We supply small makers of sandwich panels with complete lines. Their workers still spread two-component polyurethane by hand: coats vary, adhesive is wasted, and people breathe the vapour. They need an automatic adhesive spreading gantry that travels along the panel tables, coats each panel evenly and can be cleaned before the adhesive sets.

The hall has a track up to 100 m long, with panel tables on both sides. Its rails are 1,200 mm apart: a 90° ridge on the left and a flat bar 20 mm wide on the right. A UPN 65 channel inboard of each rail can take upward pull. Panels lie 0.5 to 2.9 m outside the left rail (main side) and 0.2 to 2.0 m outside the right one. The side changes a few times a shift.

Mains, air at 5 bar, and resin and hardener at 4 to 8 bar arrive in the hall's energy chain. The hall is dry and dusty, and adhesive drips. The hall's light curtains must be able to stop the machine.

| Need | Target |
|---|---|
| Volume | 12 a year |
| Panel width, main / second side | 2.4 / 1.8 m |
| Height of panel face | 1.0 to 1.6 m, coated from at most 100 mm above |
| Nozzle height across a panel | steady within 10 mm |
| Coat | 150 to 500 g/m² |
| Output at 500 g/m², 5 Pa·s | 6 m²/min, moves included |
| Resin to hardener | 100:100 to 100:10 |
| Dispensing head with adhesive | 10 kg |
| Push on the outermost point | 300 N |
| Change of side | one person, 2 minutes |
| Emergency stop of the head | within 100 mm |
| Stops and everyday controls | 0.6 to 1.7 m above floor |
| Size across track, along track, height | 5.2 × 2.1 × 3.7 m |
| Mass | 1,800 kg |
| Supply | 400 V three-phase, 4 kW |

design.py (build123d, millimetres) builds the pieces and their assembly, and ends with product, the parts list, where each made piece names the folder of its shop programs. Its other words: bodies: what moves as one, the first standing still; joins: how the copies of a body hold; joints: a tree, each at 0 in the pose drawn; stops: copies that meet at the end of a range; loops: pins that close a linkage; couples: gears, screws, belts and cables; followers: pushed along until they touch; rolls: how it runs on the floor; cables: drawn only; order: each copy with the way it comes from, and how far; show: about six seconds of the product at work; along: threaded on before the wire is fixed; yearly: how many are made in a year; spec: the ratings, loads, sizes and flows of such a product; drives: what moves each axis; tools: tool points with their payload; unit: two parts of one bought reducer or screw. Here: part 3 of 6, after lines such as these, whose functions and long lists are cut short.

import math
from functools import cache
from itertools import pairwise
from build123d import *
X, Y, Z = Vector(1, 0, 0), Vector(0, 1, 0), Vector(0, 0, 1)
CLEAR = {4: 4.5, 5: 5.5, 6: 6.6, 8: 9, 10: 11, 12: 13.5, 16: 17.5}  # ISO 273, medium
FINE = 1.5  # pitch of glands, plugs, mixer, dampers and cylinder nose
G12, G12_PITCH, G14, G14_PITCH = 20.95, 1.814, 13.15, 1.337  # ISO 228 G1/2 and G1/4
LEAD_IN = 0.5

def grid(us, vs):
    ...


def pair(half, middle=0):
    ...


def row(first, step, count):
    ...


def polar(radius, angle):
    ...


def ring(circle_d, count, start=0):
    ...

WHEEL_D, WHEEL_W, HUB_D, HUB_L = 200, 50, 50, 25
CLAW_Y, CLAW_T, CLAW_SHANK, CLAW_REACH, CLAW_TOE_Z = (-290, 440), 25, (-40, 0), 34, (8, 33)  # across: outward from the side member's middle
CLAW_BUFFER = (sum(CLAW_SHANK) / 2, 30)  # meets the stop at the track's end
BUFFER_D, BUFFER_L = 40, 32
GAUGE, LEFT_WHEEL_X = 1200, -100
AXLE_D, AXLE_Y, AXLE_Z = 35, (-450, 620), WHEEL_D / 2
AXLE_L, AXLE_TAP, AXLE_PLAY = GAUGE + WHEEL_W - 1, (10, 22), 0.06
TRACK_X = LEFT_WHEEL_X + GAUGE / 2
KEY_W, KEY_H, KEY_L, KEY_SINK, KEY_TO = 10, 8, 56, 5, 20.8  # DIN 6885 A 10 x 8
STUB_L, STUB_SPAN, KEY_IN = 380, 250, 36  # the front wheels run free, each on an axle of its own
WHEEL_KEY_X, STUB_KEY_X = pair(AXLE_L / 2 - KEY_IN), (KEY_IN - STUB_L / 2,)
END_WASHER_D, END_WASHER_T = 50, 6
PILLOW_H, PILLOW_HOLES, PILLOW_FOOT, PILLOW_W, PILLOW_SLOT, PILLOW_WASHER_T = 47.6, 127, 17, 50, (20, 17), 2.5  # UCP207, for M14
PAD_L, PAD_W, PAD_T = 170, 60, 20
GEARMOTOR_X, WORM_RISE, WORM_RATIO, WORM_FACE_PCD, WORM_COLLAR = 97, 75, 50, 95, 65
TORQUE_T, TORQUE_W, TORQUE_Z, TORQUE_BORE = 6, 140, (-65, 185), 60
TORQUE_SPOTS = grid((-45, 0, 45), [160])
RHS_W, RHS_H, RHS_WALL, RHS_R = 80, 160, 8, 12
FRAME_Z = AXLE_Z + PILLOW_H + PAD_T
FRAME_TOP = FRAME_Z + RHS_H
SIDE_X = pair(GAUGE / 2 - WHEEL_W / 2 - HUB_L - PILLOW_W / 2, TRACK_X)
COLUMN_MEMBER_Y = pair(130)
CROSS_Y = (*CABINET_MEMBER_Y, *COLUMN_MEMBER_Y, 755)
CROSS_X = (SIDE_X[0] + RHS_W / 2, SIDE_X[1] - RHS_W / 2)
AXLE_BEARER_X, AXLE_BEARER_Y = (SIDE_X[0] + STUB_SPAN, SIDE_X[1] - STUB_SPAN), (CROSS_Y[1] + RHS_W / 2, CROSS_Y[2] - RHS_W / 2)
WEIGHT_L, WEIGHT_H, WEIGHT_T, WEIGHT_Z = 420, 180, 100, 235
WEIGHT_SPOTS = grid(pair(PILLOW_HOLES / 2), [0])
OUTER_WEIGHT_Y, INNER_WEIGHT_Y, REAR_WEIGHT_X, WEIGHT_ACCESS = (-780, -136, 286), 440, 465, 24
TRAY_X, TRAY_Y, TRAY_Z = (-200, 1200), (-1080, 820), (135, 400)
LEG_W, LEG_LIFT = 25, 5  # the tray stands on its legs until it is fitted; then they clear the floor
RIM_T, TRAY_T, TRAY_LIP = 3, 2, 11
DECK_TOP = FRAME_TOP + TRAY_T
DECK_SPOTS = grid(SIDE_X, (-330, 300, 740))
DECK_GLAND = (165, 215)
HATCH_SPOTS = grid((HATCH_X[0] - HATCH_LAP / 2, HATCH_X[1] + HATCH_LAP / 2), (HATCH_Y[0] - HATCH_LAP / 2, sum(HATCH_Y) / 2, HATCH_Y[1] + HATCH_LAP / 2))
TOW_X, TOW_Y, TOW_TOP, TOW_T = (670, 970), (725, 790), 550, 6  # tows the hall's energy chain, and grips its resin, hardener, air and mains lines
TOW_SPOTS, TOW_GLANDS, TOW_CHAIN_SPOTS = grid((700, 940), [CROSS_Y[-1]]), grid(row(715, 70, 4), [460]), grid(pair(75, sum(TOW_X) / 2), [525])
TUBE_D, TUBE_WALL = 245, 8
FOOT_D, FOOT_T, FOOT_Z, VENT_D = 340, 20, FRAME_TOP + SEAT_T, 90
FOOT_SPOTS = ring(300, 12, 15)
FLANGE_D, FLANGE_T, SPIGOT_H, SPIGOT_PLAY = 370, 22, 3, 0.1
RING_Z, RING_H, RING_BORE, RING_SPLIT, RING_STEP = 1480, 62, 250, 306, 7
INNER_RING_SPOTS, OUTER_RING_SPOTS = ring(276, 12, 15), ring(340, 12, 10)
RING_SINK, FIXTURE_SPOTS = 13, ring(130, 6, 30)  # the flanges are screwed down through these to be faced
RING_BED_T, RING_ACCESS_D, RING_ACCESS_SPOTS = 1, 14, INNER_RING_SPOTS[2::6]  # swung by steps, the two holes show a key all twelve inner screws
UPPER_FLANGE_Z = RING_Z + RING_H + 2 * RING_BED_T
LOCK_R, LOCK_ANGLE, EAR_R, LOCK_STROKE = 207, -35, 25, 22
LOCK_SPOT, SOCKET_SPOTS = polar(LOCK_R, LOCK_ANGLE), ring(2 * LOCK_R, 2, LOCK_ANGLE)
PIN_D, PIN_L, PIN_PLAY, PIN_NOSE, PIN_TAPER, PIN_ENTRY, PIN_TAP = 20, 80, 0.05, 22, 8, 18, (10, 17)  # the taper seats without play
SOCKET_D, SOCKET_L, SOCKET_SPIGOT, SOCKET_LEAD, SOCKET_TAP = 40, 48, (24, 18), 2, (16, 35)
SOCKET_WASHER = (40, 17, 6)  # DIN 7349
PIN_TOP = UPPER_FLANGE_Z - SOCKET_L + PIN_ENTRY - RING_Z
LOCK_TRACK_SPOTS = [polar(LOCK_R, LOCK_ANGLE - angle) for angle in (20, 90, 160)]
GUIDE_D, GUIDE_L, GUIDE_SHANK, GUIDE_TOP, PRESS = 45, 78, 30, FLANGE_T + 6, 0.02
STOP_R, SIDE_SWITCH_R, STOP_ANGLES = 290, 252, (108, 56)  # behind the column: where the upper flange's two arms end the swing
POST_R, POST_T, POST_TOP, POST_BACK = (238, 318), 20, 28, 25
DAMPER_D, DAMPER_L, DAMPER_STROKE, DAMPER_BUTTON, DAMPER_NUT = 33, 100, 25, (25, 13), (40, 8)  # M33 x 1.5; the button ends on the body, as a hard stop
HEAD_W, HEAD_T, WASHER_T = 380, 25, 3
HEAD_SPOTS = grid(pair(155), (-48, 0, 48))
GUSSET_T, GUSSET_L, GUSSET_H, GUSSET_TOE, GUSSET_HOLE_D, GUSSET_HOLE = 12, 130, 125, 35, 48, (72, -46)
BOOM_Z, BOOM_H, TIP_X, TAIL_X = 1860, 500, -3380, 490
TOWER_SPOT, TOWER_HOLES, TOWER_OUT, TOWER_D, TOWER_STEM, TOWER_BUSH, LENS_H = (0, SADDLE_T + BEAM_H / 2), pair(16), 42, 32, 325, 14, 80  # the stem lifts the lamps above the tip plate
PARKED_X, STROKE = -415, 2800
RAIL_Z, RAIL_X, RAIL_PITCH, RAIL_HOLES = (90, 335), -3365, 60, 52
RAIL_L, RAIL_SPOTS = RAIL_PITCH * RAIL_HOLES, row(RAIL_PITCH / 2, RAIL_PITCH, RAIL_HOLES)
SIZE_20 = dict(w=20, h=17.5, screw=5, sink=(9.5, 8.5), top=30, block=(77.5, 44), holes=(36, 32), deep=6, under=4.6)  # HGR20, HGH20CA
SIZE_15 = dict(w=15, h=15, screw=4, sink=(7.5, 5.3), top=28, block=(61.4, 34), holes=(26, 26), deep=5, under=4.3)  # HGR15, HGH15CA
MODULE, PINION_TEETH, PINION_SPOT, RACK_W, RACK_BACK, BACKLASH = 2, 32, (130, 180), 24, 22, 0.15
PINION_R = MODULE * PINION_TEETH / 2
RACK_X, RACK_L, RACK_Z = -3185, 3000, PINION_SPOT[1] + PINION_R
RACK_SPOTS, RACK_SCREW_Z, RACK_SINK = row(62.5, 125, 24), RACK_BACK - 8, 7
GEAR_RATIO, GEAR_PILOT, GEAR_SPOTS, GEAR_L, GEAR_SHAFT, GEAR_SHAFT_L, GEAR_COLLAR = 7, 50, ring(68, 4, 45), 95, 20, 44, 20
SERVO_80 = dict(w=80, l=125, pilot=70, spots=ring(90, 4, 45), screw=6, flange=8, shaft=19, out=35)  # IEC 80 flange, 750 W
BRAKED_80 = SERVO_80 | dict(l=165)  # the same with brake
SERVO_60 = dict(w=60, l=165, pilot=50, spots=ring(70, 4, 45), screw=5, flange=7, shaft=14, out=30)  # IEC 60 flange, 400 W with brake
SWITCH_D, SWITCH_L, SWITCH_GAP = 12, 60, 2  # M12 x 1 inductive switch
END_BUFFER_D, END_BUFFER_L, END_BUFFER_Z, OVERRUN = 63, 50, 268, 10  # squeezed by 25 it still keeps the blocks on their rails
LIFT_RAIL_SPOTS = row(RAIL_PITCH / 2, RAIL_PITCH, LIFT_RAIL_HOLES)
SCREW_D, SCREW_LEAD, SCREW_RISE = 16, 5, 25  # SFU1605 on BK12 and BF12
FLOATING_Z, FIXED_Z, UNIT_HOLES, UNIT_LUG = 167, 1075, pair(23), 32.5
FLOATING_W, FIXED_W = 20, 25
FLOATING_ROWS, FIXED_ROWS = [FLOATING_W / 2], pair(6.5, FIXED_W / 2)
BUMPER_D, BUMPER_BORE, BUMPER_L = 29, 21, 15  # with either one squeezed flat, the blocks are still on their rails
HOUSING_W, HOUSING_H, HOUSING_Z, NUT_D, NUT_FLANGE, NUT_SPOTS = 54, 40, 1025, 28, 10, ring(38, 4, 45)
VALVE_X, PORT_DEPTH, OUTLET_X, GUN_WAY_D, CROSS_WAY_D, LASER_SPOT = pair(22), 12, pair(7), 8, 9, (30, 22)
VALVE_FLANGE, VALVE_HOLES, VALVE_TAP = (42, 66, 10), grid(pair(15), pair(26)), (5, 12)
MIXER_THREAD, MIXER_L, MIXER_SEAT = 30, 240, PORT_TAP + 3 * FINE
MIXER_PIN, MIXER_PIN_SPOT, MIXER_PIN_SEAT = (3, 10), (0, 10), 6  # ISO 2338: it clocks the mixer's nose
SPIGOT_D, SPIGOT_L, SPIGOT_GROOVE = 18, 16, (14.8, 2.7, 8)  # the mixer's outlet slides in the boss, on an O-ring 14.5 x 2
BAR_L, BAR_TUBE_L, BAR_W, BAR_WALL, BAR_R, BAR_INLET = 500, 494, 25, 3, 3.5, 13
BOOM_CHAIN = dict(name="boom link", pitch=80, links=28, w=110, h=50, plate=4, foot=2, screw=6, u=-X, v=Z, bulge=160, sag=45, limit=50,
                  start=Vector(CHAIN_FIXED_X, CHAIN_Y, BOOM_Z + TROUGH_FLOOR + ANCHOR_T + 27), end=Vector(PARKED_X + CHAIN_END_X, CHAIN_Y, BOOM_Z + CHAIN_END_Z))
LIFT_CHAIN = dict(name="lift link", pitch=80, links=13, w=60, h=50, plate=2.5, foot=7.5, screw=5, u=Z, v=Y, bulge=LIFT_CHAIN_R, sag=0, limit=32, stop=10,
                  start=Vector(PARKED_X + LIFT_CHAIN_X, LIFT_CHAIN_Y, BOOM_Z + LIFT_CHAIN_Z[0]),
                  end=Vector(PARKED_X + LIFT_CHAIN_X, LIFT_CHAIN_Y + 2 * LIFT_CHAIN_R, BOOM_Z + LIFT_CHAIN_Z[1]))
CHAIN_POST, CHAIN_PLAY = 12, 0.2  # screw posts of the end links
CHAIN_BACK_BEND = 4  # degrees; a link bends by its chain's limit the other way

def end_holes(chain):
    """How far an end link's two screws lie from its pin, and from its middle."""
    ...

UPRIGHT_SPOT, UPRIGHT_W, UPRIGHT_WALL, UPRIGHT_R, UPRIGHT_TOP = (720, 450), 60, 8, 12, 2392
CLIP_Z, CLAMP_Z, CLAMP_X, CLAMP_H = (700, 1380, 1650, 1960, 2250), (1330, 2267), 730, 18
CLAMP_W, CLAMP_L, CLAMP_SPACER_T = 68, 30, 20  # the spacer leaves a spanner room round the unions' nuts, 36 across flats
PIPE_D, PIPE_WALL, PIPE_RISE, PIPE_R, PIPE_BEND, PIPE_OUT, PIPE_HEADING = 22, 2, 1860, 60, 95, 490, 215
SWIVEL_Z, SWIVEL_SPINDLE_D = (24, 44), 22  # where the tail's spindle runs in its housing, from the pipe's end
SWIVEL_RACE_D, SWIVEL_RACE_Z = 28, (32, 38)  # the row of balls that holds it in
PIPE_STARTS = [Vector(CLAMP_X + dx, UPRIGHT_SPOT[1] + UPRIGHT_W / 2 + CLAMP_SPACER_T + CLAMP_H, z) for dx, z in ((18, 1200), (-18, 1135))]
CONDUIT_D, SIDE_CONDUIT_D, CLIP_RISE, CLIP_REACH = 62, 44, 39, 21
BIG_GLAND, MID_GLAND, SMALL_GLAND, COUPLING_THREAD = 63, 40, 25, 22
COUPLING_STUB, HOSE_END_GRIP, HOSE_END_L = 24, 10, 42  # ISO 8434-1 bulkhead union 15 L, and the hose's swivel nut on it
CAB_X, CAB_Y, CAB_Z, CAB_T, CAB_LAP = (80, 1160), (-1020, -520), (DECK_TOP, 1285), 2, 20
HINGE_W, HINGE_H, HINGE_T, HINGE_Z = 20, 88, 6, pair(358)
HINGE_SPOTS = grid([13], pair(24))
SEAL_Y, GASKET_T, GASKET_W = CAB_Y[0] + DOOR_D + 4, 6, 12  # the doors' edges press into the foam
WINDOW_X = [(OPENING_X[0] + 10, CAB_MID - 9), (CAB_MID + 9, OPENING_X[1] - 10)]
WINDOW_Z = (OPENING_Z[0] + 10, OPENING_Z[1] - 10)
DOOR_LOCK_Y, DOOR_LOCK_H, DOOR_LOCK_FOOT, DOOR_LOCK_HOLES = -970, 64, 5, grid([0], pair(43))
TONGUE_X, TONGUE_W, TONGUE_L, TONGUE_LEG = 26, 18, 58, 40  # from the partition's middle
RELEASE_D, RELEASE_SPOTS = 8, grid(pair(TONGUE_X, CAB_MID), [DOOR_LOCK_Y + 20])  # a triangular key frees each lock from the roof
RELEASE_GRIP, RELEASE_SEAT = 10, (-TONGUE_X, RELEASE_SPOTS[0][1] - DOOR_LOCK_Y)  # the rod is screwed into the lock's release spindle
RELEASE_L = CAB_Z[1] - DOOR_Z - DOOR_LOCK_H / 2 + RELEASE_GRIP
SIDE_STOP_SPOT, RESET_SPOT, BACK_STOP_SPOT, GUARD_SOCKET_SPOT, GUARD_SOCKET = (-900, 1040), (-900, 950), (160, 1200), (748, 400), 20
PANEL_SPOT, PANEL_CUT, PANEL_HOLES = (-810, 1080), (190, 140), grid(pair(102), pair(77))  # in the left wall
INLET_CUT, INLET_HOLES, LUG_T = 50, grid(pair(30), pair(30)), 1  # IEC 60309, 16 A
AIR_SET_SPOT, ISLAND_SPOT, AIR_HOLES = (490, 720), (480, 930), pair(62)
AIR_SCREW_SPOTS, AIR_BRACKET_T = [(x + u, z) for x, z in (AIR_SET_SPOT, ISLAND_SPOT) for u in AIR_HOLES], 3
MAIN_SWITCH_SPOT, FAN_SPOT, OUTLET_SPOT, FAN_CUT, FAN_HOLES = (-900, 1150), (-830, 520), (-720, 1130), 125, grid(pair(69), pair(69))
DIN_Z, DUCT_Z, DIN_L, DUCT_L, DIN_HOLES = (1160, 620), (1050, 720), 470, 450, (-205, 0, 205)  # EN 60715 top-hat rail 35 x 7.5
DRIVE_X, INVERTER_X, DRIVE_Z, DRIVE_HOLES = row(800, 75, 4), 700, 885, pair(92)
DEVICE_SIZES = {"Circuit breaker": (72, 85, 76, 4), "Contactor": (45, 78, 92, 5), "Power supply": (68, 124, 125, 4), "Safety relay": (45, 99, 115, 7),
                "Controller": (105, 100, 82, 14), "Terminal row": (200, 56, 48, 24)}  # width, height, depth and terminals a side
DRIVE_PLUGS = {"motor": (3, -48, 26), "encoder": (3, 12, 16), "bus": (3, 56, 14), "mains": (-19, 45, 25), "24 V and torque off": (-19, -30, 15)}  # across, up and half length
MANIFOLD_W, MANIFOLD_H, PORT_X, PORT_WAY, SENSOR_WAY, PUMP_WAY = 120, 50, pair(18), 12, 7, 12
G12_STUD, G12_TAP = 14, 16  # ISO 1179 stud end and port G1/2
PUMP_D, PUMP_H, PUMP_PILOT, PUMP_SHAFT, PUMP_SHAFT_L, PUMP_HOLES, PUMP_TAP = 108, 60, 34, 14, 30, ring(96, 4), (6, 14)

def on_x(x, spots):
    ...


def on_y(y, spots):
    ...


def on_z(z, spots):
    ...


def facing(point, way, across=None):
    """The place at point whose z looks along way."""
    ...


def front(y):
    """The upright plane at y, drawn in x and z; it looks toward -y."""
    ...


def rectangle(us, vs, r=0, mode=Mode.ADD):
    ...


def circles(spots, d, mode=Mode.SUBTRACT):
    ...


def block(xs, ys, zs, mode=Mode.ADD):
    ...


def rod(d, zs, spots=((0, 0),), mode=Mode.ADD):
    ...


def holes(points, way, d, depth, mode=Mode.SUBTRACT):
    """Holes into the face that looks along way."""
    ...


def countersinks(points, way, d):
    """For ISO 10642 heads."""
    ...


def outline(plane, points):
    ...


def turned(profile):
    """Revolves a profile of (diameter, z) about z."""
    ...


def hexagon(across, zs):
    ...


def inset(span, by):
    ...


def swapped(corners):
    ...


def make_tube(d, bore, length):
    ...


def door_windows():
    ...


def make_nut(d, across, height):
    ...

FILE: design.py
def rail_section(size, play=0):
    w, h = size["w"] / 2 + play, size["h"] + play
    side = [(w, 0), (w, 0.45 * h - play), (w - 2, 0.55 * h - play), (w - 2, 0.7 * h - play), (w, 0.8 * h - play), (w, h)]
    return outline(Plane.YZ, [*side, *[(-y, z) for y, z in side[::-1]]])


def make_rail(size, spots):
    with BuildPart() as part:
        extrude(rail_section(size), amount=RAIL_PITCH * len(spots), dir=X)
        holes(on_z(size["h"], grid(spots, [0])), Z, CLEAR[size["screw"]], size["h"])
        holes(on_z(size["h"], grid(spots, [0])), Z, *size["sink"])
    return part.part


def make_guide_block(size):
    with BuildPart() as part:
        length, width = size["block"]
        block(pair(length / 2 - 10), pair(width / 2), (size["under"], size["top"]))
        block(pair(length / 2), pair(width / 2 - 0.5), (size["under"], size["top"] - 1))  # ball returns and wipers
        extrude(rail_section(size, 0.03), amount=length, both=True, mode=Mode.SUBTRACT)
        holes(on_z(size["top"], grid(*(pair(h / 2) for h in size["holes"]))), Z, size["screw"], size["deep"])
    return part.part


def make_boom_rail():
    return make_rail(SIZE_20, RAIL_SPOTS)


def make_boom_block():
    return make_guide_block(SIZE_20)


def make_lift_rail():
    return make_rail(SIZE_15, LIFT_RAIL_SPOTS)


def make_lift_block():
    return make_guide_block(SIZE_15)


def make_rack():
    """Teeth downward, pitch line at z = 0."""
    step, slope = math.pi * MODULE, math.tan(math.radians(20))
    first = (PARKED_X + PINION_SPOT[0] - RACK_X) % step + step
    tip, root = step / 4 + MODULE * slope, step / 4 - 1.25 * MODULE * slope
    gaps = [(x + dx, z) for x in row(first, step, int((RACK_L - first) / step)) for dx, z in ((-tip, -MODULE), (-root, 1.25 * MODULE), (root, 1.25 * MODULE), (tip, -MODULE))]
    with BuildPart() as part:
        block((0, RACK_L), (0, RACK_W), (2 * MODULE, RACK_BACK))
        holes(on_y(RACK_W, grid(RACK_SPOTS, [RACK_SCREW_Z])), Y, CLEAR[6], RACK_W)
        holes(on_y(RACK_W, grid(RACK_SPOTS, [RACK_SCREW_Z])), Y, 11, RACK_SINK)
        teeth = Wire.make_polygon(on_y(0, [(0, -MODULE), *gaps, (RACK_L, -MODULE), (RACK_L, 2 * MODULE), (0, 2 * MODULE)]))
        add(Solid.extrude(Face(teeth), Y * RACK_W))
    return part.part


def make_pinion():
    def involute(angle):
        return math.tan(angle) - angle

    base = PINION_R * math.cos(math.radians(20))
    radii = (base, PINION_R, PINION_R + MODULE)
    half = [math.degrees((math.pi * MODULE / 2 - BACKLASH) / 2 / PINION_R + involute(math.radians(20)) - involute(math.acos(base / r))) for r in radii]
    root, step = PINION_R - 1.25 * MODULE, 360 / PINION_TEETH
    with BuildPart() as part:
        with BuildSketch():
            with BuildLine():
                for a in row(0, step, PINION_TEETH):
                    rising, falling = ([polar(r, a + way * h) for r, h in zip(radii, half)] for way in (-1, 1))
                    ThreePointArc(*rising)
                    Line(rising[-1], falling[-1])
                    ThreePointArc(*falling)
                    Polyline(falling[0], polar(root, a + half[0]), polar(root, a + step - half[0]), polar(base, a + step - half[0]))
            make_face()
            circles([(0, 0)], GEAR_SHAFT)
            rectangle((0, 12.8), pair(3), mode=Mode.SUBTRACT)  # DIN 6885 6 x 6
        extrude(amount=GEAR_SHAFT_L - GEAR_COLLAR)
    return part.part


def make_gearbox():
    with BuildPart() as part:
        turned([(0, -3), (GEAR_PILOT - 0.02, -3), (GEAR_PILOT - 0.02, 0), (80, 0), (80, 62), (0, 62)])
        block(pair(40), pair(40), (62, GEAR_L))
        rod(25.1, (-3, 12), mode=Mode.SUBTRACT)
        rod(58, (11, 55), mode=Mode.SUBTRACT)
        rod(36.1, (55, GEAR_L), mode=Mode.SUBTRACT)
        rod(SERVO_80["pilot"], (GEAR_L - 4, GEAR_L), mode=Mode.SUBTRACT)
        holes(on_z(0, GEAR_SPOTS), -Z, 6, 15)
        holes(on_z(GEAR_L, SERVO_80["spots"]), Z, 6, 15)
    return part.part


def make_gearbox_output():
    with BuildPart() as part:
        turned([(0, -GEAR_SHAFT_L), (GEAR_SHAFT - 1, -GEAR_SHAFT_L), (GEAR_SHAFT, LEAD_IN - GEAR_SHAFT_L), (GEAR_SHAFT, -GEAR_COLLAR), (25, -GEAR_COLLAR), (25, 12), (56, 12), (56, 45), (15, 45), (15, 25), (0, 25)])
        with BuildSketch(Plane(origin=(GEAR_SHAFT / 2, 0, -(GEAR_SHAFT_L + GEAR_COLLAR) / 2), x_dir=Z, z_dir=X)):
            SlotOverall(20, 6)
        extrude(amount=-3.5, mode=Mode.SUBTRACT)
        holes([-Z * GEAR_SHAFT_L], -Z, 6, 16)
    return part.part


def make_gearbox_input():
    with BuildPart() as part:
        turned([(0, 26), (14, 26), (14, 56), (36, 56), (36, 90), (SERVO_80["shaft"], 90), (SERVO_80["shaft"], 59), (0, 59)])
    return part.part


def make_servo(size):
    with BuildPart() as part:
        half, length = size["w"] / 2, size["l"]
        with BuildSketch():
            RectangleRounded(size["w"], size["w"], 4)
        extrude(amount=length)
        rod(2.4 * size["screw"] + 4, (size["flange"], length), [(1.08 * x, 1.08 * y) for x, y in size["spots"]], Mode.SUBTRACT)
        rod(size["pilot"] - 0.02, (-3, 0))
        rod(CLEAR[size["screw"]], (0, size["flange"]), size["spots"], Mode.SUBTRACT)
        for z in (length - 55, length - 18):  # keyed power and encoder plugs
            block((half, half + 20), pair(11), pair(12, z))
        rod(size["shaft"] + 0.1, (-3, 15), mode=Mode.SUBTRACT)
        rod(half + 1, (14, length - 30), mode=Mode.SUBTRACT)
    return part.part


def make_rotor(size):
    with BuildPart() as part:
        rod(size["shaft"], (-size["out"], 15))
        rod(size["w"] / 2, (15, size["l"] - 31))
    return part.part


def make_servo_motor():
    return make_servo(SERVO_80)


def make_servo_rotor():
    return make_rotor(SERVO_80)


def make_carriage_motor():
    return make_servo(BRAKED_80)


def make_carriage_rotor():
    return make_rotor(BRAKED_80)


def make_lift_motor():
    return make_servo(SERVO_60)


def make_lift_rotor():
    return make_rotor(SERVO_60)


def make_coupling(d, length, lower, upper):
    with BuildPart() as part:
        a, b = pair(0.18 * length, length / 2)
        turned([(lower, 0), (d, 0), (d, a), (d - 4, a), (d - 4, b), (d, b), (d, length), (upper, length), (upper, length / 2 + 1), (0, length / 2 + 1), (0, length / 2 - 1), (lower, length / 2 - 1)])
    return part.part


def make_lift_coupling():
    return make_coupling(32, 34, 10, SERVO_60["shaft"])


def make_pump_coupling():
    return make_coupling(40, 46, PUMP_SHAFT, GEAR_SHAFT)


def make_ball_screw():
    with BuildPart() as part:
        low, high = FLOATING_Z + FLOATING_W + 2, FIXED_Z - 2
        turned([(0, FLOATING_Z - 2), (10, FLOATING_Z - 2), (10, low), (SCREW_D, low), (SCREW_D, high), (12, high), (12, high + 39), (10, high + 39), (10, high + 55), (0, high + 55)])
    return part.part


def make_ball_nut():
    with BuildPart() as part:
        with BuildSketch():
            Circle(24)
            Rectangle(48, 39, mode=Mode.INTERSECT)
            circles(NUT_SPOTS, CLEAR[5])
        extrude(amount=NUT_FLANGE)
        rod(NUT_D - 0.02, (-HOUSING_H, 0))
        rod(SCREW_D + 0.06, (-HOUSING_H, NUT_FLANGE), mode=Mode.SUBTRACT)
    return part.part


def make_bearing_unit(width, rows):
    with BuildPart() as part:
        block(pair(30), (-SCREW_RISE, UNIT_LUG - SCREW_RISE), (0, width))
        block(pair(17), (-SCREW_RISE, 18), (0, width))
        rod(20.1, (0, width), mode=Mode.SUBTRACT)
        holes(on_y(UNIT_LUG - SCREW_RISE, grid(UNIT_HOLES, rows)), Y, CLEAR[6], UNIT_LUG)
    return part.part


def make_fixed_bearing():
    return make_bearing_unit(FIXED_W, FIXED_ROWS)


def make_fixed_bearing_ring():
    return make_tube(20, 12, FIXED_W + 4)


def make_floating_bearing():
    return make_bearing_unit(FLOATING_W, FLOATING_ROWS)


def make_floating_bearing_ring():
    return make_tube(20, 10, FLOATING_W + 2)


def make_lift_bumper():
    return make_tube(BUMPER_D, BUMPER_BORE, BUMPER_L)


def make_proximity_switch():
    with BuildPart() as part:
        rod(SWITCH_D, (-SWITCH_L, 0))
        rod(8, (-SWITCH_L - 6, -SWITCH_L))
    return part.part


def rubber_buffer(d, length, stud):
    with BuildPart() as part:
        turned([(0, -10), (stud, -10), (stud, 0), (d, 0), (d, length - 4), (d - 8, length), (0, length)])
    return part.part


def make_buffer():
    return rubber_buffer(BUFFER_D, BUFFER_L, 8)


def make_end_buffer():
    return rubber_buffer(END_BUFFER_D, END_BUFFER_L, 10)

def make_dispense_valve():
    with BuildPart() as part:
        width, length, t = VALVE_FLANGE
        with BuildSketch():
            RectangleRounded(length, width, 3)
            circles([(0, 0)], GUN_WAY_D)
            circles(swapped(VALVE_HOLES), CLEAR[5])
        extrude(amount=t)
        turned([(GUN_WAY_D, t), (34, t), (34, 44), (24, 44), (24, 60), (38, 60), (38, 112), (16, 112), (16, 130), (0, 130), (0, 30), (GUN_WAY_D, 30)])
        hexagon(32, (34, 44))
        holes([Vector(40, 0, 20)], X, 19, 26, Mode.ADD)
        holes([Vector(40, 0, 20)], X, 9, 40)
        holes([Vector(30, 0, 75)], X, 9, 13, Mode.ADD)
    return part.part


def make_static_mixer():
    """Its keyed nose is drawn onto an O-ring for each component, so they first meet in what is thrown away."""
    with BuildPart() as part:
        end, nose, spigot = MIXER_L + SPIGOT_L, MIXER_THREAD - FINE - 0.2, SPIGOT_D - 0.05
        root, (a, b) = SPIGOT_GROOVE[0], pair(SPIGOT_GROOVE[1] / 2, MIXER_L + SPIGOT_GROOVE[2])
        turned([(0, -MIXER_SEAT), (nose, -MIXER_SEAT), (nose, -PORT_DEPTH), (MIXER_THREAD, -PORT_DEPTH), (MIXER_THREAD, 1), (22, 1), (22, MIXER_L - 4), (spigot, MIXER_L - 4),
                (spigot, a), (root, a), (root, b), (spigot, b), (spigot, end - 1), (spigot - 1, end), (0, end)])
        hexagon(36, (1, 17))
        rod(GUN_WAY_D, (-MIXER_SEAT, 0), grid([0], OUTLET_X), Mode.SUBTRACT)
        holes(on_z(-MIXER_SEAT, swapped([MIXER_PIN_SPOT])), -Z, MIXER_PIN[0] + 0.2, MIXER_PIN[1] - MIXER_PIN_SEAT + 1)
        rod(23, (0, 12), mode=Mode.SUBTRACT)
        rod(BAR_INLET, (12, MIXER_L), mode=Mode.SUBTRACT)
        rod(BAR_INLET - 1, (MIXER_L, end), mode=Mode.SUBTRACT)
    return part.part


def make_laser_pointer():
    with BuildPart() as part:
        turned([(0, -PORT_DEPTH), (SWITCH_D, -PORT_DEPTH), (SWITCH_D, 0), (16, 0), (16, 62), (9, 62), (9, 59), (0, 59)])
    return part.part


def chain_plates(chain, pin, toward, outer):
    """A pair of side plates round a pin: the outer ones have the eyes, the inner ones the pins."""
    r, t, w = chain["h"] / 2, chain["plate"], chain["w"] / 2
    for way in (1, -1):
        face = w if outer else w - t - CHAIN_PLAY
        holes([Vector(pin, way * face, 0)], Y * way, 2 * r, t, Mode.ADD)
        block((pin, pin + toward * (r + 1)), (way * face, way * (face - t)), pair(r))
        if outer:
            holes([Vector(pin, way * w, 0)], Y * way, 0.8 * r + CHAIN_PLAY, t)
        else:
            holes([Vector(pin, way * w, 0)], Y * way, 0.8 * r, t + CHAIN_PLAY, Mode.ADD)
    if "stop" in chain:  # tongues on the crossbars meet those of the next link, and keep the hoses' radius
        for side, angle in ((1, chain["limit"]), (-1, CHAIN_BACK_BEND)):
            block((pin + toward * r * math.tan(math.radians(angle / 2)), pin + toward * (r + 1)), pair(chain["stop"] / 2), (side * (r - t), side * r))


def make_link(chain):
    with BuildPart() as part:
        r, t, w = chain["h"] / 2, chain["plate"], chain["w"] / 2
        middle = inset((0, chain["pitch"]), r + 0.5)
        block(middle, pair(w), pair(r))
        block(middle, pair(w - 2 * t - CHAIN_PLAY), pair(r - t), Mode.SUBTRACT)
        chain_plates(chain, 0, 1, outer=True)
        chain_plates(chain, chain["pitch"], -1, outer=False)
    return part.part


def make_end_link(chain, toward):
    with BuildPart() as part:
        r, t, w = chain["h"] / 2, chain["plate"], chain["w"] / 2
        along, across = end_holes(chain)
        span, height = (toward * (r + 0.5), toward * (along + CHAIN_POST / 2 + 2)), r + chain["foot"]
        block(span, pair(w), pair(height))
        block(span, pair(w - CHAIN_POST), pair(r - t), Mode.SUBTRACT)
        chain_plates(chain, 0, toward, outer=toward > 0)
        rod(CLEAR[chain["screw"]], pair(height), grid([toward * along], pair(across)), Mode.SUBTRACT)
    return part.part


def make_boom_chain_link():
    return make_link(BOOM_CHAIN)


def make_boom_chain_anchor():
    return make_end_link(BOOM_CHAIN, -1)


def make_boom_chain_driver():
    return make_end_link(BOOM_CHAIN, 1)


def make_lift_chain_link():
    return make_link(LIFT_CHAIN)


def make_lift_chain_anchor():
    return make_end_link(LIFT_CHAIN, -1)


def make_lift_chain_driver():
    return make_end_link(LIFT_CHAIN, 1)


def make_gland(d, bore, height, stub=14):
    with BuildPart() as part:
        turned([(0, -stub), (d, -stub), (d, 0), (d + 6, 0), (d + 6, 0.75 * height), (d, height), (0, height)])
        hexagon(d + 8, (0, 9))
        rod(bore, (-stub, height), mode=Mode.SUBTRACT)
    return part.part


def make_large_gland():
    return make_gland(BIG_GLAND, 54, 45)


def make_medium_gland():
    return make_gland(MID_GLAND, 33, 36)


def make_small_gland():
    return make_gland(SMALL_GLAND, 18, 28)


def make_hose_coupling():
    return make_gland(COUPLING_THREAD, 14, 45, COUPLING_STUB)


def make_hose_end():
    with BuildPart() as part:
        rod(24, (0, HOSE_END_L))
        hexagon(27, (0, 16))
        rod(COUPLING_THREAD, (0, HOSE_END_GRIP), mode=Mode.SUBTRACT)
        rod(PORT_WAY, (0, HOSE_END_L), mode=Mode.SUBTRACT)
    return part.part


def make_guard_socket():
    with BuildPart() as part:
        turned([(0, -14), (GUARD_SOCKET, -14), (GUARD_SOCKET, 0), (18, 0), (18, 18), (13, 18), (13, 9), (0, 9)])
        hexagon(GUARD_SOCKET + 6, (0, 6))
        block(pair(1), (5, 7), (9, 18))  # key
    return part.part


def make_guard_socket_nut():
    return make_nut(GUARD_SOCKET, GUARD_SOCKET + 6, 6)


def make_large_gland_nut():
    return make_nut(BIG_GLAND, BIG_GLAND + 10, 8)


def make_medium_gland_nut():
    return make_nut(MID_GLAND, MID_GLAND + 10, 7)


def make_small_gland_nut():
    return make_nut(SMALL_GLAND, SMALL_GLAND + 7, 6)


def make_coupling_nut():
    return make_nut(COUPLING_THREAD, COUPLING_THREAD + 8, 6)


def make_hose_fitting():
    with BuildPart() as part:
        turned([(0, -G12_STUD), (G12, -G12_STUD), (G12, 0), (24, 0), (24, 45), (0, 45)])
        hexagon(27, (0, 10))
        rod(PORT_WAY, (-G12_STUD, 45), mode=Mode.SUBTRACT)
    return part.part


def make_pipe_union():
    with BuildPart() as part:
        rod(28, (-18, 120))
        for across, zs in ((36, (-18, 2)), (32, (8, 18)), (36, (24, 44))):
            hexagon(across, zs)
        rod(PIPE_D, (-18, 0), mode=Mode.SUBTRACT)
        rod(PIPE_D - 2 * PIPE_WALL, (0, 120), mode=Mode.SUBTRACT)
    return part.part


def make_pipe_swivel():
    """Ends a feed pipe above the column: its tail turns with the hose as the boom swings."""
    with BuildPart() as part:
        rod(28, (-18, SWIVEL_Z[1]))
        for across, zs in ((36, (-18, 2)), (32, (8, 18)), (36, SWIVEL_Z)):
            hexagon(across, zs)
        rod(PIPE_D, (-18, 0), mode=Mode.SUBTRACT)
        rod(PIPE_D - 2 * PIPE_WALL, (0, SWIVEL_Z[0]), mode=Mode.SUBTRACT)
        rod(SWIVEL_SPINDLE_D, SWIVEL_Z, mode=Mode.SUBTRACT)
        rod(SWIVEL_RACE_D, SWIVEL_RACE_Z, mode=Mode.SUBTRACT)
    return part.part


def make_swivel_tail():
    with BuildPart() as part:
        rod(SWIVEL_SPINDLE_D, SWIVEL_Z)
        rod(SWIVEL_RACE_D, SWIVEL_RACE_Z)
        rod(28, (SWIVEL_Z[1], 120))
        rod(PIPE_D - 2 * PIPE_WALL, (SWIVEL_Z[0], 120), mode=Mode.SUBTRACT)
    return part.part


def make_pipe_clamp():
    with BuildPart() as part:
        block(pair(CLAMP_W / 2), pair(CLAMP_L / 2), (0, CLAMP_H - 0.5))
        holes([Vector(start.X - CLAMP_X, CLAMP_L / 2, CLAMP_H) for start in PIPE_STARTS], Y, PIPE_D, CLAMP_L)
        rod(CLEAR[8], (0, CLAMP_H), mode=Mode.SUBTRACT)
    return part.part


def make_conduit_clip():
    with BuildPart() as part:
        block((-10, CLIP_REACH + 9), pair(12), (0, 4))
        holes([Vector(10, 0, CLIP_RISE)], X, CONDUIT_D + 10, 20, Mode.ADD)
        holes([Vector(10, 0, CLIP_RISE)], X, CONDUIT_D + 1, 20)
        rod(CLEAR[6], (0, 4), [(CLIP_REACH, 0)], Mode.SUBTRACT)
    return part.part


def make_upright_cap():
    with BuildPart() as part:
        for size, r, height in ((UPRIGHT_W, UPRIGHT_R, 4), (UPRIGHT_W - 2 * UPRIGHT_WALL, UPRIGHT_R - UPRIGHT_WALL, -16)):
            with BuildSketch():
                RectangleRounded(size, size, r)
            extrude(amount=height)
    return part.part


def make_button_collar():
    with BuildPart() as part:
        turned([(0, -12), (22, -12), (22, 0), (60, 0), (60, 2), (32, 2), (30, 14), (0, 14)])
    return part.part


def make_stop_button():
    with BuildPart() as part:
        turned([(0, 14), (24, 14), (24, 20), (40, 22), (40, 28), (32, 33), (16, 35), (0, 35)])
    return part.part


def make_reset_button():
    with BuildPart() as part:
        turned([(0, -12), (22, -12), (22, 0), (30, 0), (29, 10), (23, 10), (23, 12), (0, 12)])
    return part.part


def make_contact_block(w=34, h=44, d=48):
    with BuildPart() as part:
        block(pair(w / 2), pair(h / 2), (0, d))
        rod(22, (0, 13), mode=Mode.SUBTRACT)
    return part.part


def make_switch_handle():
    with BuildPart() as part:
        block(pair(32), pair(32), (0, 8))
        turned([(0, -12), (22, -12), (22, 0), (46, 0), (46, 20), (0, 20)])
        block(pair(6), pair(23), (20, 38))
    return part.part


def make_main_switch():
    return make_contact_block(60, 70, 70)


def make_mains_inlet():
    with BuildPart() as part:
        with BuildSketch():
            RectangleRounded(75, 75, 6)
            circles(INLET_HOLES, CLEAR[6])
        extrude(amount=6)
        turned([(0, -30), (INLET_CUT - 2, -30), (INLET_CUT - 2, 6), (64, 6), (64, 62), (56, 62), (56, 25), (0, 25)])
        rod(5, (25, 58), ring(26.5, 5))
    return part.part


def make_earth_lock_washer():
    return make_tube(11, 6.4, LUG_T)


def make_earth_lug():
    with BuildPart() as part:
        rod(12, (0, LUG_T))
        block((0, 14), pair(3), (0, LUG_T))
        holes([Vector(24, 0, 3.5)], X, 7.5, 12, Mode.ADD)
        rod(6.4, (0, LUG_T), mode=Mode.SUBTRACT)
    return part.part


def make_tower_foot():
    with BuildPart() as part:
        with BuildSketch():
            RectangleRounded(46, 50, 8)
            circles(grid(TOWER_HOLES, [0]), CLEAR[4])
        extrude(amount=4)
        rod(22, (4, TOWER_OUT + 14))
        holes([Vector(0, TOWER_STEM, TOWER_OUT)], Y, 21, TOWER_STEM, Mode.ADD)
        holes([Vector(0, TOWER_STEM, TOWER_OUT)], Y, TOWER_D, 60, Mode.ADD)
        rod(TOWER_BUSH, (-5, 0))
        rod(8, (-5, TOWER_OUT), mode=Mode.SUBTRACT)
    return part.part


def make_lamp():
    with BuildPart() as part:
        turned([(0, 0), (TOWER_D, 0), (TOWER_D, LENS_H - 2), (TOWER_D - 4, LENS_H), (0, LENS_H)])
    return part.part


def make_touch_panel():
    with BuildPart() as part:
        with BuildSketch():
            RectangleRounded(PANEL_CUT[0] + 30, PANEL_CUT[1] + 30, 6)
            circles(PANEL_HOLES, CLEAR[4])
        extrude(amount=6)
        block(pair(86), pair(62), (5, 6), Mode.SUBTRACT)
        block(*(pair(size / 2 - 3) for size in PANEL_CUT), (-40, 0))
    return part.part


def make_hinge_leaf(way):
    """In the door's frame; the leaf on the cabinet has the outer knuckles and the pin."""
    with BuildPart() as part:
        block((way * HINGE_T, way * HINGE_W), (-HINGE_T, 0), pair(HINGE_H / 2))
        for zs in [pair(HINGE_H / 4 - 0.1)] if way > 0 else [(-HINGE_H / 2, -HINGE_H / 4), (HINGE_H / 4, HINGE_H / 2)]:
            block((0, way * HINGE_T), (-HINGE_T, 0), zs)
            rod(2 * HINGE_T - 0.4, zs, [(0, -HINGE_T)])
        rod(5 + 0.1 * (way > 0), pair(HINGE_H / 2), [(0, -HINGE_T)], Mode.SUBTRACT if way > 0 else Mode.ADD)
        mouths = on_y(-HINGE_T, [(way * u, v) for u, v in HINGE_SPOTS])
        holes(mouths, -Y, CLEAR[4], HINGE_T)
        countersinks(mouths, -Y, 4)
    return part.part


def make_frame_leaf():
    return make_hinge_leaf(-1)


def make_door_leaf():
    return make_hinge_leaf(1)


def make_door_lock():
    """On the partition's left face; its bolt and solenoid are not drawn."""
    with BuildPart() as part:
        wall, floor = -CAB_T / 2, CAB_Y[0] + TONGUE_L - DOOR_LOCK_Y
        block((wall - DOOR_LOCK_FOOT, wall), pair(20), pair(52))
        block((-45, wall), (-20, 35), pair(DOOR_LOCK_H / 2))
        block(pair(TONGUE_W / 2 + 5, -TONGUE_X), (-20, floor), pair(CAB_T / 2 + 1), Mode.SUBTRACT)
        holes(on_x(wall, DOOR_LOCK_HOLES), X, CLEAR[6], DOOR_LOCK_FOOT)
        for way in (Z, -Z):
            holes(on_z(way.Z * DOOR_LOCK_H / 2, [RELEASE_SEAT]), way, RELEASE_D, RELEASE_GRIP + 2)
    return part.part


def make_release_rod():
    with BuildPart() as part:
        turned([(0, -RELEASE_L), (RELEASE_D, -RELEASE_L), (RELEASE_D, 0), (14, 0), (14, 2), (0, 2)])
        extrude(outline(Plane.XY.offset(2), ring(6, 3)), amount=5, dir=-Z, mode=Mode.SUBTRACT)
    return part.part


def make_door_gasket():
    with BuildPart() as part:
        with BuildSketch():
            rectangle(inset((WINDOW_X[0][0], WINDOW_X[1][1]), -GASKET_W), inset(WINDOW_Z, -GASKET_W))
            door_windows()
        extrude(amount=GASKET_T)
    return part.part


def make_grille(depth):
    with BuildPart() as part:
        with BuildSketch():
            RectangleRounded(152, 152, 6)
            circles(FAN_HOLES, CLEAR[4])
        extrude(amount=10)
        block(pair(FAN_CUT / 2 - 2), pair(FAN_CUT / 2 - 2), (-depth, 0))
        rod(112, (-depth, 4), mode=Mode.SUBTRACT)
        for y in row(-49, 14, 8):
            block(pair(55), pair(4, y), (2, 10), Mode.SUBTRACT)
    return part.part


def make_filter_fan():
    return make_grille(55)


def make_outlet_filter():
    return make_grille(14)


def make_din_rail():
    with BuildPart() as part:
        half = [(13.5, 0), (13.5, 6.5), (17.5, 6.5), (17.5, 7.5), (12.5, 7.5), (12.5, 1)]
        extrude(outline(Plane.YZ, [*half, *[(-y, z) for y, z in half[::-1]]]), amount=DIN_L / 2, both=True)
        rod(CLEAR[5], (0, 1), grid(DIN_HOLES, [0]), Mode.SUBTRACT)
    return part.part


def make_cable_duct():
    with BuildPart() as part:
        block(pair(DUCT_L / 2), pair(20), (0, 60))
        block(pair(DUCT_L / 2), pair(18), (2, 60), Mode.SUBTRACT)
        with Locations(*on_z(36, grid(row(-210, 30, 15), [0]))):
            Box(14, 40, 48, mode=Mode.SUBTRACT)
        rod(CLEAR[5], (0, 2), grid(DIN_HOLES, [0]), Mode.SUBTRACT)
    return part.part


def terminals(w, h, d, poles):
    """Lower and upper screw of each pole."""
    return on_z(0.72 * d, grid(row((1 - poles) * w / poles / 2, w / poles, poles), pair(0.38 * h)))


def make_rail_device(w, h, d, poles):
    """Clips on the top-hat rail; a row of screw terminals above and below."""
    with BuildPart() as part:
        block(pair(w / 2), pair(h / 2), (3, 0.72 * d))
        block(pair(w / 2), pair(h / 4), (3, d))
        block(pair(w / 2), pair(17.5), (6.5, 7.5), Mode.SUBTRACT)
        block(pair(w / 2), pair(16.9), (3, 6.5), Mode.SUBTRACT)
        holes(terminals(w, h, d, poles), Z, 5, 6)
    return part.part


def make_circuit_breaker():
    return make_rail_device(*DEVICE_SIZES["Circuit breaker"])


def make_contactor():
    return make_rail_device(*DEVICE_SIZES["Contactor"])


def make_power_supply():
    return make_rail_device(*DEVICE_SIZES["Power supply"])


def make_safety_relay():
    return make_rail_device(*DEVICE_SIZES["Safety relay"])


def make_controller():
    return make_rail_device(*DEVICE_SIZES["Controller"])


def make_terminal_row():
    return make_rail_device(*DEVICE_SIZES["Terminal row"])


def make_drive(w):
    with BuildPart() as part:
        block(pair(w / 2), pair(100), (0, 3))
        block(pair(w / 2), pair(82), (3, 165))
        for x in row(6 - w / 2, 8, 3):
            block(pair(2, x), pair(82), (8, 70), Mode.SUBTRACT)  # cooling fins
        for x, y, half in DRIVE_PLUGS.values():
            block(pair(8, x), pair(half, y), (165, 180))
        rod(CLEAR[5], (0, 3), grid([0], DRIVE_HOLES), Mode.SUBTRACT)
    return part.part


def make_servo_drive():
    return make_drive(58)


def make_inverter():
    return make_drive(80)


def air_bracket():
    block(pair(72), pair(22), (0, AIR_BRACKET_T))
    rod(CLEAR[6], (0, AIR_BRACKET_T), grid(AIR_HOLES, [0]), Mode.SUBTRACT)


def make_air_set():
    with BuildPart() as part:
        air_bracket()
        block(pair(52), pair(25), (3, 56))
        holes([Vector(-26, -125, 30)], -Y, 42, 100, Mode.ADD)  # filter bowl
        holes([Vector(-26, 75, 30)], Y, 36, 50, Mode.ADD)  # regulator knob
        holes([Vector(-26, 0, 78)], Z, 40, 22, Mode.ADD)  # gauge
        block((12, 42), (25, 70), (12, 46))  # dump valve's coil
    return part.part


def make_valve_island():
    with BuildPart() as part:
        air_bracket()
        block(pair(52), pair(40), (3, 32))
        for x in row(-36, 24, 4):
            block(pair(10, x), pair(48), (32, 66))
    return part.part


def make_gear_pump():
    with BuildPart() as part:
        with BuildSketch():
            Circle(PUMP_D / 2)
            circles(PUMP_HOLES, CLEAR[6])
        extrude(amount=PUMP_H)
        turned([(0, PUMP_H), (PUMP_PILOT - 0.02, PUMP_H), (PUMP_PILOT - 0.02, PUMP_H + 7), (PUMP_PILOT - 2, PUMP_H + 8), (0, PUMP_H + 8)])
        rod(PUMP_SHAFT + 0.06, (8, PUMP_H + 8), mode=Mode.SUBTRACT)
        rod(32.1, (18, 42), mode=Mode.SUBTRACT)
        rod(PUMP_WAY, (0, 30), grid(PORT_X, [0]), Mode.SUBTRACT)
    return part.part


def make_pump_shaft():
    with BuildPart() as part:
        rod(PUMP_SHAFT, (9, PUMP_H + PUMP_SHAFT_L))
        rod(32, (18.03, 41.97))
    return part.part


def make_pressure_sensor():
    with BuildPart() as part:
        turned([(0, -PORT_DEPTH), (G14, -PORT_DEPTH), (G14, 0), (21, 0), (21, 48), (12, 48), (12, 62), (0, 62)])
        hexagon(22, (0, 9))
    return part.part


# ---- Energy chains


def chain_angles(chain, moved=0):
    """Each link's heading from u toward v, with the moving end carried that far along u."""
    end_u, end_v = ((chain["end"] - chain["start"]).dot(chain[way]) for way in "uv")
    span = chain["links"] * chain["pitch"]

    def lay(bend):
        run = bend - end_u - moved
        sag = chain["sag"] * max(run, 0) / (0.63 * span)
        top = end_v + sag
        track = [(0, 0), *[(bend + chain["bulge"] * math.sin(t), top * (1 - math.cos(t)) / 2) for t in row(0, math.pi / 60, 61)]]
        track += [(bend - run * s, top - sag * s + 4 * sag * s * (1 - s) * max(run, 0) / (0.63 * span)) for s in row(0.05, 0.05, 20) if run > 0] + [(-2 * span, end_v)]
        pins, k, here = [(0, 0)], 0, (0, 0)
        while len(pins) <= chain["links"]:
            while math.dist(pins[-1], track[k + 1]) < chain["pitch"]:
                k, here = k + 1, track[k + 1]
            (du, dv), (eu, ev) = (track[k + 1][0] - here[0], track[k + 1][1] - here[1]), (here[0] - pins[-1][0], here[1] - pins[-1][1])
            a, b, c = du * du + dv * dv, du * eu + dv * ev, eu * eu + ev * ev - chain["pitch"] ** 2
            t = (math.sqrt(b * b - a * c) - b) / a
            here = (here[0] + t * du, here[1] + t * dv)
            pins.append(here)
        return pins

    low, high = 0, span
    for _ in range(40):
        pins = lay(bend := (low + high) / 2)
        low, high = (bend, high) if pins[-1][0] < end_u + moved else (low, bend)
    return [(math.degrees(math.atan2(b[1] - a[1], b[0] - a[0])) + 90) % 360 - 90 for a, b in pairwise(pins)]


def chain_bends(chain, moved=0):
    return [b - a for a, b in pairwise([0, *chain_angles(chain, moved)])]


def chain_planes(chain):
    """Anchor, links and driver: each on its pin, with x along the chain."""
    planes, pin = [], chain["start"]
    for k, angle in enumerate([0, *chain_angles(chain), 180]):
        cos, sin = polar(1, angle)
        planes.append(Plane(origin=pin, x_dir=chain["u"] * cos + chain["v"] * sin, z_dir=chain["v"] * cos - chain["u"] * sin))
        pin = pin + planes[-1].x_dir * chain["pitch"] * (k > 0)
    return planes


# ---- Where each copy stands, and the body that carries it

PLACES, BODIES, SCREWS, CLINCHED = {}, {"trolley": []}, {}, {}
HERE, BOOM = Location(), Pos(0, 0, BOOM_Z)
CARRIAGE = BOOM * Pos(PARKED_X, 0, 0)


def place(body, name, *places):
    for at in places:
        PLACES.setdefault(name, []).append(at)
        BODIES.setdefault(body, []).append(f"{name}-{len(PLACES[name])}")


def fit(body, name, frame, points, way, across=None):
    """Copies at those points of a frame, looking along way."""
    place(body, name, *[frame * facing(point, way, across) for point in points])


def screw(body, name, size, frame, points, way):
    SCREWS[name] = size
    fit(body, name, frame, points, way)


def gland(body, name, nut, frame, points, way, wall):
    fit(body, name, frame, points, way)
    fit(body, nut, frame, [point - way * wall for point in points], -way)


def clinched(body, sheet, frame, points, way, name="Sheet nut"):
    """Self-clinching nuts in that copy, on the face that looks along way."""
    for point in points:
        fit(body, name, frame, [point], way)
        CLINCHED.setdefault(sheet, []).append(BODIES[body][-1])


def geared_servo(body, rotor, output, frame, kind="Servo"):
    place(body, "Gearbox", frame)
    place(output, "Gearbox output", frame)
    place(rotor, "Gearbox input", frame)
    place(body, f"{kind} motor", frame * Pos(Z=GEAR_L))
    place(rotor, f"{kind} rotor", frame * Pos(Z=GEAR_L))
    screw(body, "Servo screw", "ISO4762 M6x20", frame, on_z(GEAR_L + SERVO_80["flange"], SERVO_80["spots"]), Z)


def hose_coupling(body, frame, points, way, wall):
    gland(body, "Hose coupling", "Coupling nut", frame, points, way, wall)
    fit(body, "Hose end", frame, [point - way * (COUPLING_STUB - HOSE_END_GRIP) for point in points], -way)


def stop_button(body, frame, points, way, wall):
    gland(body, "Button collar", "Contact block", frame, points, way, wall)
    fit(body, "Stop button", frame, points, way)


def wheel_end(axle, y, way):
    middle, end = Pos(TRACK_X, y, AXLE_Z), way * (GAUGE + WHEEL_W) / 2
    fit(axle, "Axle key", middle, [way * WHEEL_KEY_X[1] + Z * (AXLE_D / 2 - KEY_SINK)], Z)
    fit(axle, "Guide wheel" if way.X < 0 else "Wheel", middle, [end], -way, Z)
    fit(axle, "End washer", middle, [end], way)
    screw(axle, "Wheel screw", "ISO4017 M10x25", middle, [end + way * END_WASHER_T], way)


def pillow_block(axle, x, y, way):
    fit("trolley", "Bearing pad", HERE, [Vector(x, y, FRAME_Z)], -Z, Y)
    fit("trolley", "Pillow block", HERE, [Vector(x, y, FRAME_Z - PAD_T)], -Z, Y)
    feet = on_z(FRAME_Z - PAD_T - PILLOW_FOOT, grid([x], pair(PILLOW_HOLES / 2, y)))
    fit("trolley", "Bearing washer", HERE, feet, -Z)
    screw("trolley", "Bearing screw", "ISO4017 M14x35", HERE, [foot - Z * PILLOW_WASHER_T for foot in feet], -Z)
    fit(axle, "Pillow insert", HERE, [Vector(x, y, AXLE_Z)], -way, -Z)
    screw(axle, "Set screw", "ISO4026 M6x6", PLACES["Pillow insert"][-1], [Vector((AXLE_D - AXLE_PLAY) / 2 + 6, 0, 20.5)], X)


def lay_out_trolley():
    body = "trolley"
    place(body, "Left member", Pos(SIDE_X[0], 0, FRAME_Z))
    place(body, "Right member", Pos(SIDE_X[1], 0, FRAME_Z))
    place(body, "Cross member", *[Pos(0, y, FRAME_Z) for y in CROSS_Y])
    place(body, "Bearer", Pos(UPRIGHT_SPOT[0], 0, FRAME_Z))
    place(body, "Outrigger", *[Pos(0, y, FRAME_Z) for y in COLUMN_MEMBER_Y])
    place(body, "Column seat", Pos(Z=FRAME_TOP))
    place(body, "Axle bearer", *[Pos(x, 0, FRAME_Z) for x in AXLE_BEARER_X])
    for (x, outward), (y, ahead) in grid(list(zip(SIDE_X, (-X, X))), list(zip(CLAW_Y, (-Y, Y)))):
        fit(body, "Rail claw", HERE, [Vector(x, y)], outward.cross(Z), outward)
        fit(body, "Buffer", HERE, [Vector(x, y, CLAW_BUFFER[1]) + outward * CLAW_BUFFER[0] + ahead * CLAW_T / 2], ahead)
    for k, (axle, way) in enumerate((("left wheel", -X), ("right wheel", X))):
        fit(axle, "Idle axle", HERE, [Vector(TRACK_X, AXLE_Y[0], AXLE_Z) + way * (AXLE_L - STUB_L) / 2], Z, -way)
        wheel_end(axle, AXLE_Y[0], way)
        pillow_block(axle, SIDE_X[k], AXLE_Y[0], way)
        pillow_block(axle, AXLE_BEARER_X[k], AXLE_Y[0], -way)
    place("rear axle", "Drive axle", Pos(TRACK_X, AXLE_Y[1], AXLE_Z))
    for x, way in zip(SIDE_X, (-X, X)):
        wheel_end("rear axle", AXLE_Y[1], way)
        pillow_block("rear axle", x, AXLE_Y[1], way)
    stacks = [(SIDE_X[1], y, X, 1) for y in OUTER_WEIGHT_Y] + [(SIDE_X[1], INNER_WEIGHT_Y, -X, 2), (REAR_WEIGHT_X, CROSS_Y[-1], -Y, 2)]
    for x, y, way, layers in stacks:
        pad = facing(Vector(x, y, WEIGHT_Z) + way * RHS_W / 2, way)
        place(body, "Pad", pad)
        place(body, "Counterweight", *[pad * Pos(Z=PAD_T + k * WEIGHT_T) for k in range(layers)])
        name, size = ("Weight screw", "ISO4017 M12x120") if layers == 1 else ("Long weight screw", "ISO4762 M12x220")
        screw(body, name, size, pad, on_z(PAD_T + layers * WEIGHT_T, WEIGHT_SPOTS), Z)
    gearmotor = Pos(GEARMOTOR_X, AXLE_Y[1], AXLE_Z)
    motor = gearmotor * facing(Vector(0, -112, WORM_RISE), -Y, Z)
    place("rear axle", "Axle key", gearmotor * Pos(Z=AXLE_D / 2 - KEY_SINK))
    place("rear axle", "Worm wheel", gearmotor)
    screw("rear axle", "Set screw", "ISO4026 M6x6", gearmotor, [Vector(WORM_COLLAR, 0, (AXLE_PLAY - AXLE_D) / 2 - 6)], -Z)
    place(body, "Travel gearbox", gearmotor)
    place(body, "Travel motor", motor)
    place("travel rotor", "Travel rotor", motor)
    place("travel rotor", "Worm", motor)
    torque = facing(Vector(CROSS_X[0], AXLE_Y[1], AXLE_Z), X)
    place(body, "Torque plate", torque)
    screw(body, "Gearbox face screw", "ISO4017 M8x20", torque, on_z(0, ring(WORM_FACE_PCD, 4, 45)), -Z)
    screw(body, "Torque screw", "ISO4017 M8x16", torque, on_z(TORQUE_T, TORQUE_SPOTS), Z)

    place(body, "Leg", *[Pos(x, y, LEG_LIFT) for x, y in grid(inset(TRAY_X, LEG_W / 2), inset(TRAY_Y, LEG_W / 2))])
    sides = [("End", Vector(sum(TRAY_X) / 2, y), way) for y, way in zip(TRAY_Y, (Y, -Y))] + [("Side", Vector(x, sum(TRAY_Y) / 2), way) for x, way in zip(TRAY_X, (X, -X))]
    for kind, middle, inward in sides:
        place(body, f"{kind} rim", facing(middle + Z * TRAY_Z[1], -Z, inward.cross(-Z)))
        place(body, f"{kind} wall", facing(middle + inward * RIM_T + Z * TRAY_Z[0], Z, inward.cross(Z)))
    place(body, "Deck", Pos(Z=FRAME_TOP))
    screw(body, "Deck screw", "ISO7380 M8x12", HERE, on_z(DECK_TOP, DECK_SPOTS), Z)
    gland(body, "Medium gland", "Medium gland nut", HERE, on_z(DECK_TOP, [DECK_GLAND]), Z, TRAY_T)
    place(body, "Hatch", Pos(Z=DECK_TOP))
    screw(body, "Hatch screw", "ISO7380 M5x8", HERE, on_z(DECK_TOP + TRAY_T, HATCH_SPOTS), Z)
    clinched(body, "Deck-1", HERE, on_z(FRAME_TOP, HATCH_SPOTS), -Z, "Panel nut")
    place(body, "Tow bracket", HERE)
    screw(body, "Tow screw", "ISO4017 M8x20", HERE, on_z(DECK_TOP + TOW_T, TOW_SPOTS), Z)
    gland(body, "Supply gland", "Supply gland nut", HERE, on_y(TOW_Y[1], TOW_GLANDS), Y, TOW_T)

def lay_out_column():
    body = "trolley"
    place(body, "Column foot", Pos(Z=FOOT_Z))
    place(body, "Lower tube", Pos(Z=FOOT_Z + FOOT_T))
    place(body, "Lower flange", Pos(Z=RING_Z))
    screw(body, "Column screw", "ISO4017 M16x40", HERE, on_z(FOOT_Z + FOOT_T, FOOT_SPOTS), Z)
    place(body, "Inner ring bed", Pos(Z=RING_Z))
    place(body, "Inner ring", Pos(Z=RING_Z + RING_BED_T))
    screw(body, "Inner ring screw", "ISO4762 M12x60", HERE, on_z(RING_Z + RING_BED_T + RING_H - RING_STEP - RING_SINK, INNER_RING_SPOTS), Z)
    for k, (angle, side) in enumerate(zip(STOP_ANGLES, (1, -1))):
        stop, way = Pos(Z=UPPER_FLANGE_Z + FLANGE_T / 2) * Rot(Z=angle), Y * side
        fit(body, "Damper post", stop, [-way * (POST_BACK + POST_T / 2)], -Y)
        fit(body, "Damper", stop, [X * STOP_R], way)
        fit(f"damper {k + 1}", "Damper rod", stop, [X * STOP_R + way * DAMPER_STROKE * k], way)
        fit(body, "Side switch", stop, [X * SIDE_SWITCH_R - way * SWITCH_GAP], way)
        for nut, r in (("Damper nut", STOP_R), ("Side switch nut", SIDE_SWITCH_R)):
            fit(body, nut, stop, [X * r - way * POST_BACK], way, Z)
            fit(body, nut, stop, [X * r - way * (POST_BACK + POST_T)], -way, Z)
    lock = Pos(*LOCK_SPOT, RING_Z)
    place(body, "Lock guide", lock * Pos(Z=-FLANGE_T))
    place(body, "Circlip", lock * Rot(Z=LOCK_ANGLE))
    fit(body, "Lock cylinder", lock, [-Z * (FLANGE_T + GUIDE_L)], -Z)
    fit("lock pin", "Lock rod", lock, [-Z * (FLANGE_T + GUIDE_L)], -Z)
    place("lock pin", "Lock pin", lock * Pos(Z=PIN_TOP - PIN_L))

    body, top = "boom", UPPER_FLANGE_Z + FLANGE_T
    place(body, "Outer ring", Pos(Z=RING_Z + RING_BED_T))
    place(body, "Outer ring bed", Pos(Z=UPPER_FLANGE_Z - RING_BED_T))
    place(body, "Upper flange", Pos(Z=UPPER_FLANGE_Z))
    screw(body, "Outer ring screw", "ISO4017 M12x40", HERE, on_z(top, OUTER_RING_SPOTS), Z)
    fit(body, "Lock socket", HERE, on_z(UPPER_FLANGE_Z, SOCKET_SPOTS), Z)
    fit(body, "Socket washer", HERE, on_z(top, SOCKET_SPOTS), Z)
    screw(body, "Socket screw", "ISO4017 M16x40", HERE, on_z(top + SOCKET_WASHER[2], SOCKET_SPOTS), Z)
    place(body, "Lock track", Pos(Z=UPPER_FLANGE_Z - SOCKET_L))
    fit(body, "Track spacer", HERE, on_z(UPPER_FLANGE_Z, LOCK_TRACK_SPOTS), -Z)
    screw(body, "Track screw", "ISO4762 M6x65", HERE, on_z(top, LOCK_TRACK_SPOTS), Z)
    fit(body, "Access plug", HERE, on_z(top, RING_ACCESS_SPOTS), Z)
    place(body, "Upper tube", Pos(Z=top))
    place(body, "Column head", Pos(Z=BOOM_Z - HEAD_T))
    place(body, "Gusset", *[Rot(Z=angle) * Pos(TUBE_D / 2, 0, BOOM_Z - HEAD_T) * front(GUSSET_T / 2).location for angle in row(45, 90, 4)])
    fit(body, "Head washer", BOOM, on_z(-HEAD_T, HEAD_SPOTS), -Z)
    screw(body, "Head screw", "ISO4017 M16x45", BOOM, on_z(-HEAD_T - WASHER_T, HEAD_SPOTS), -Z)
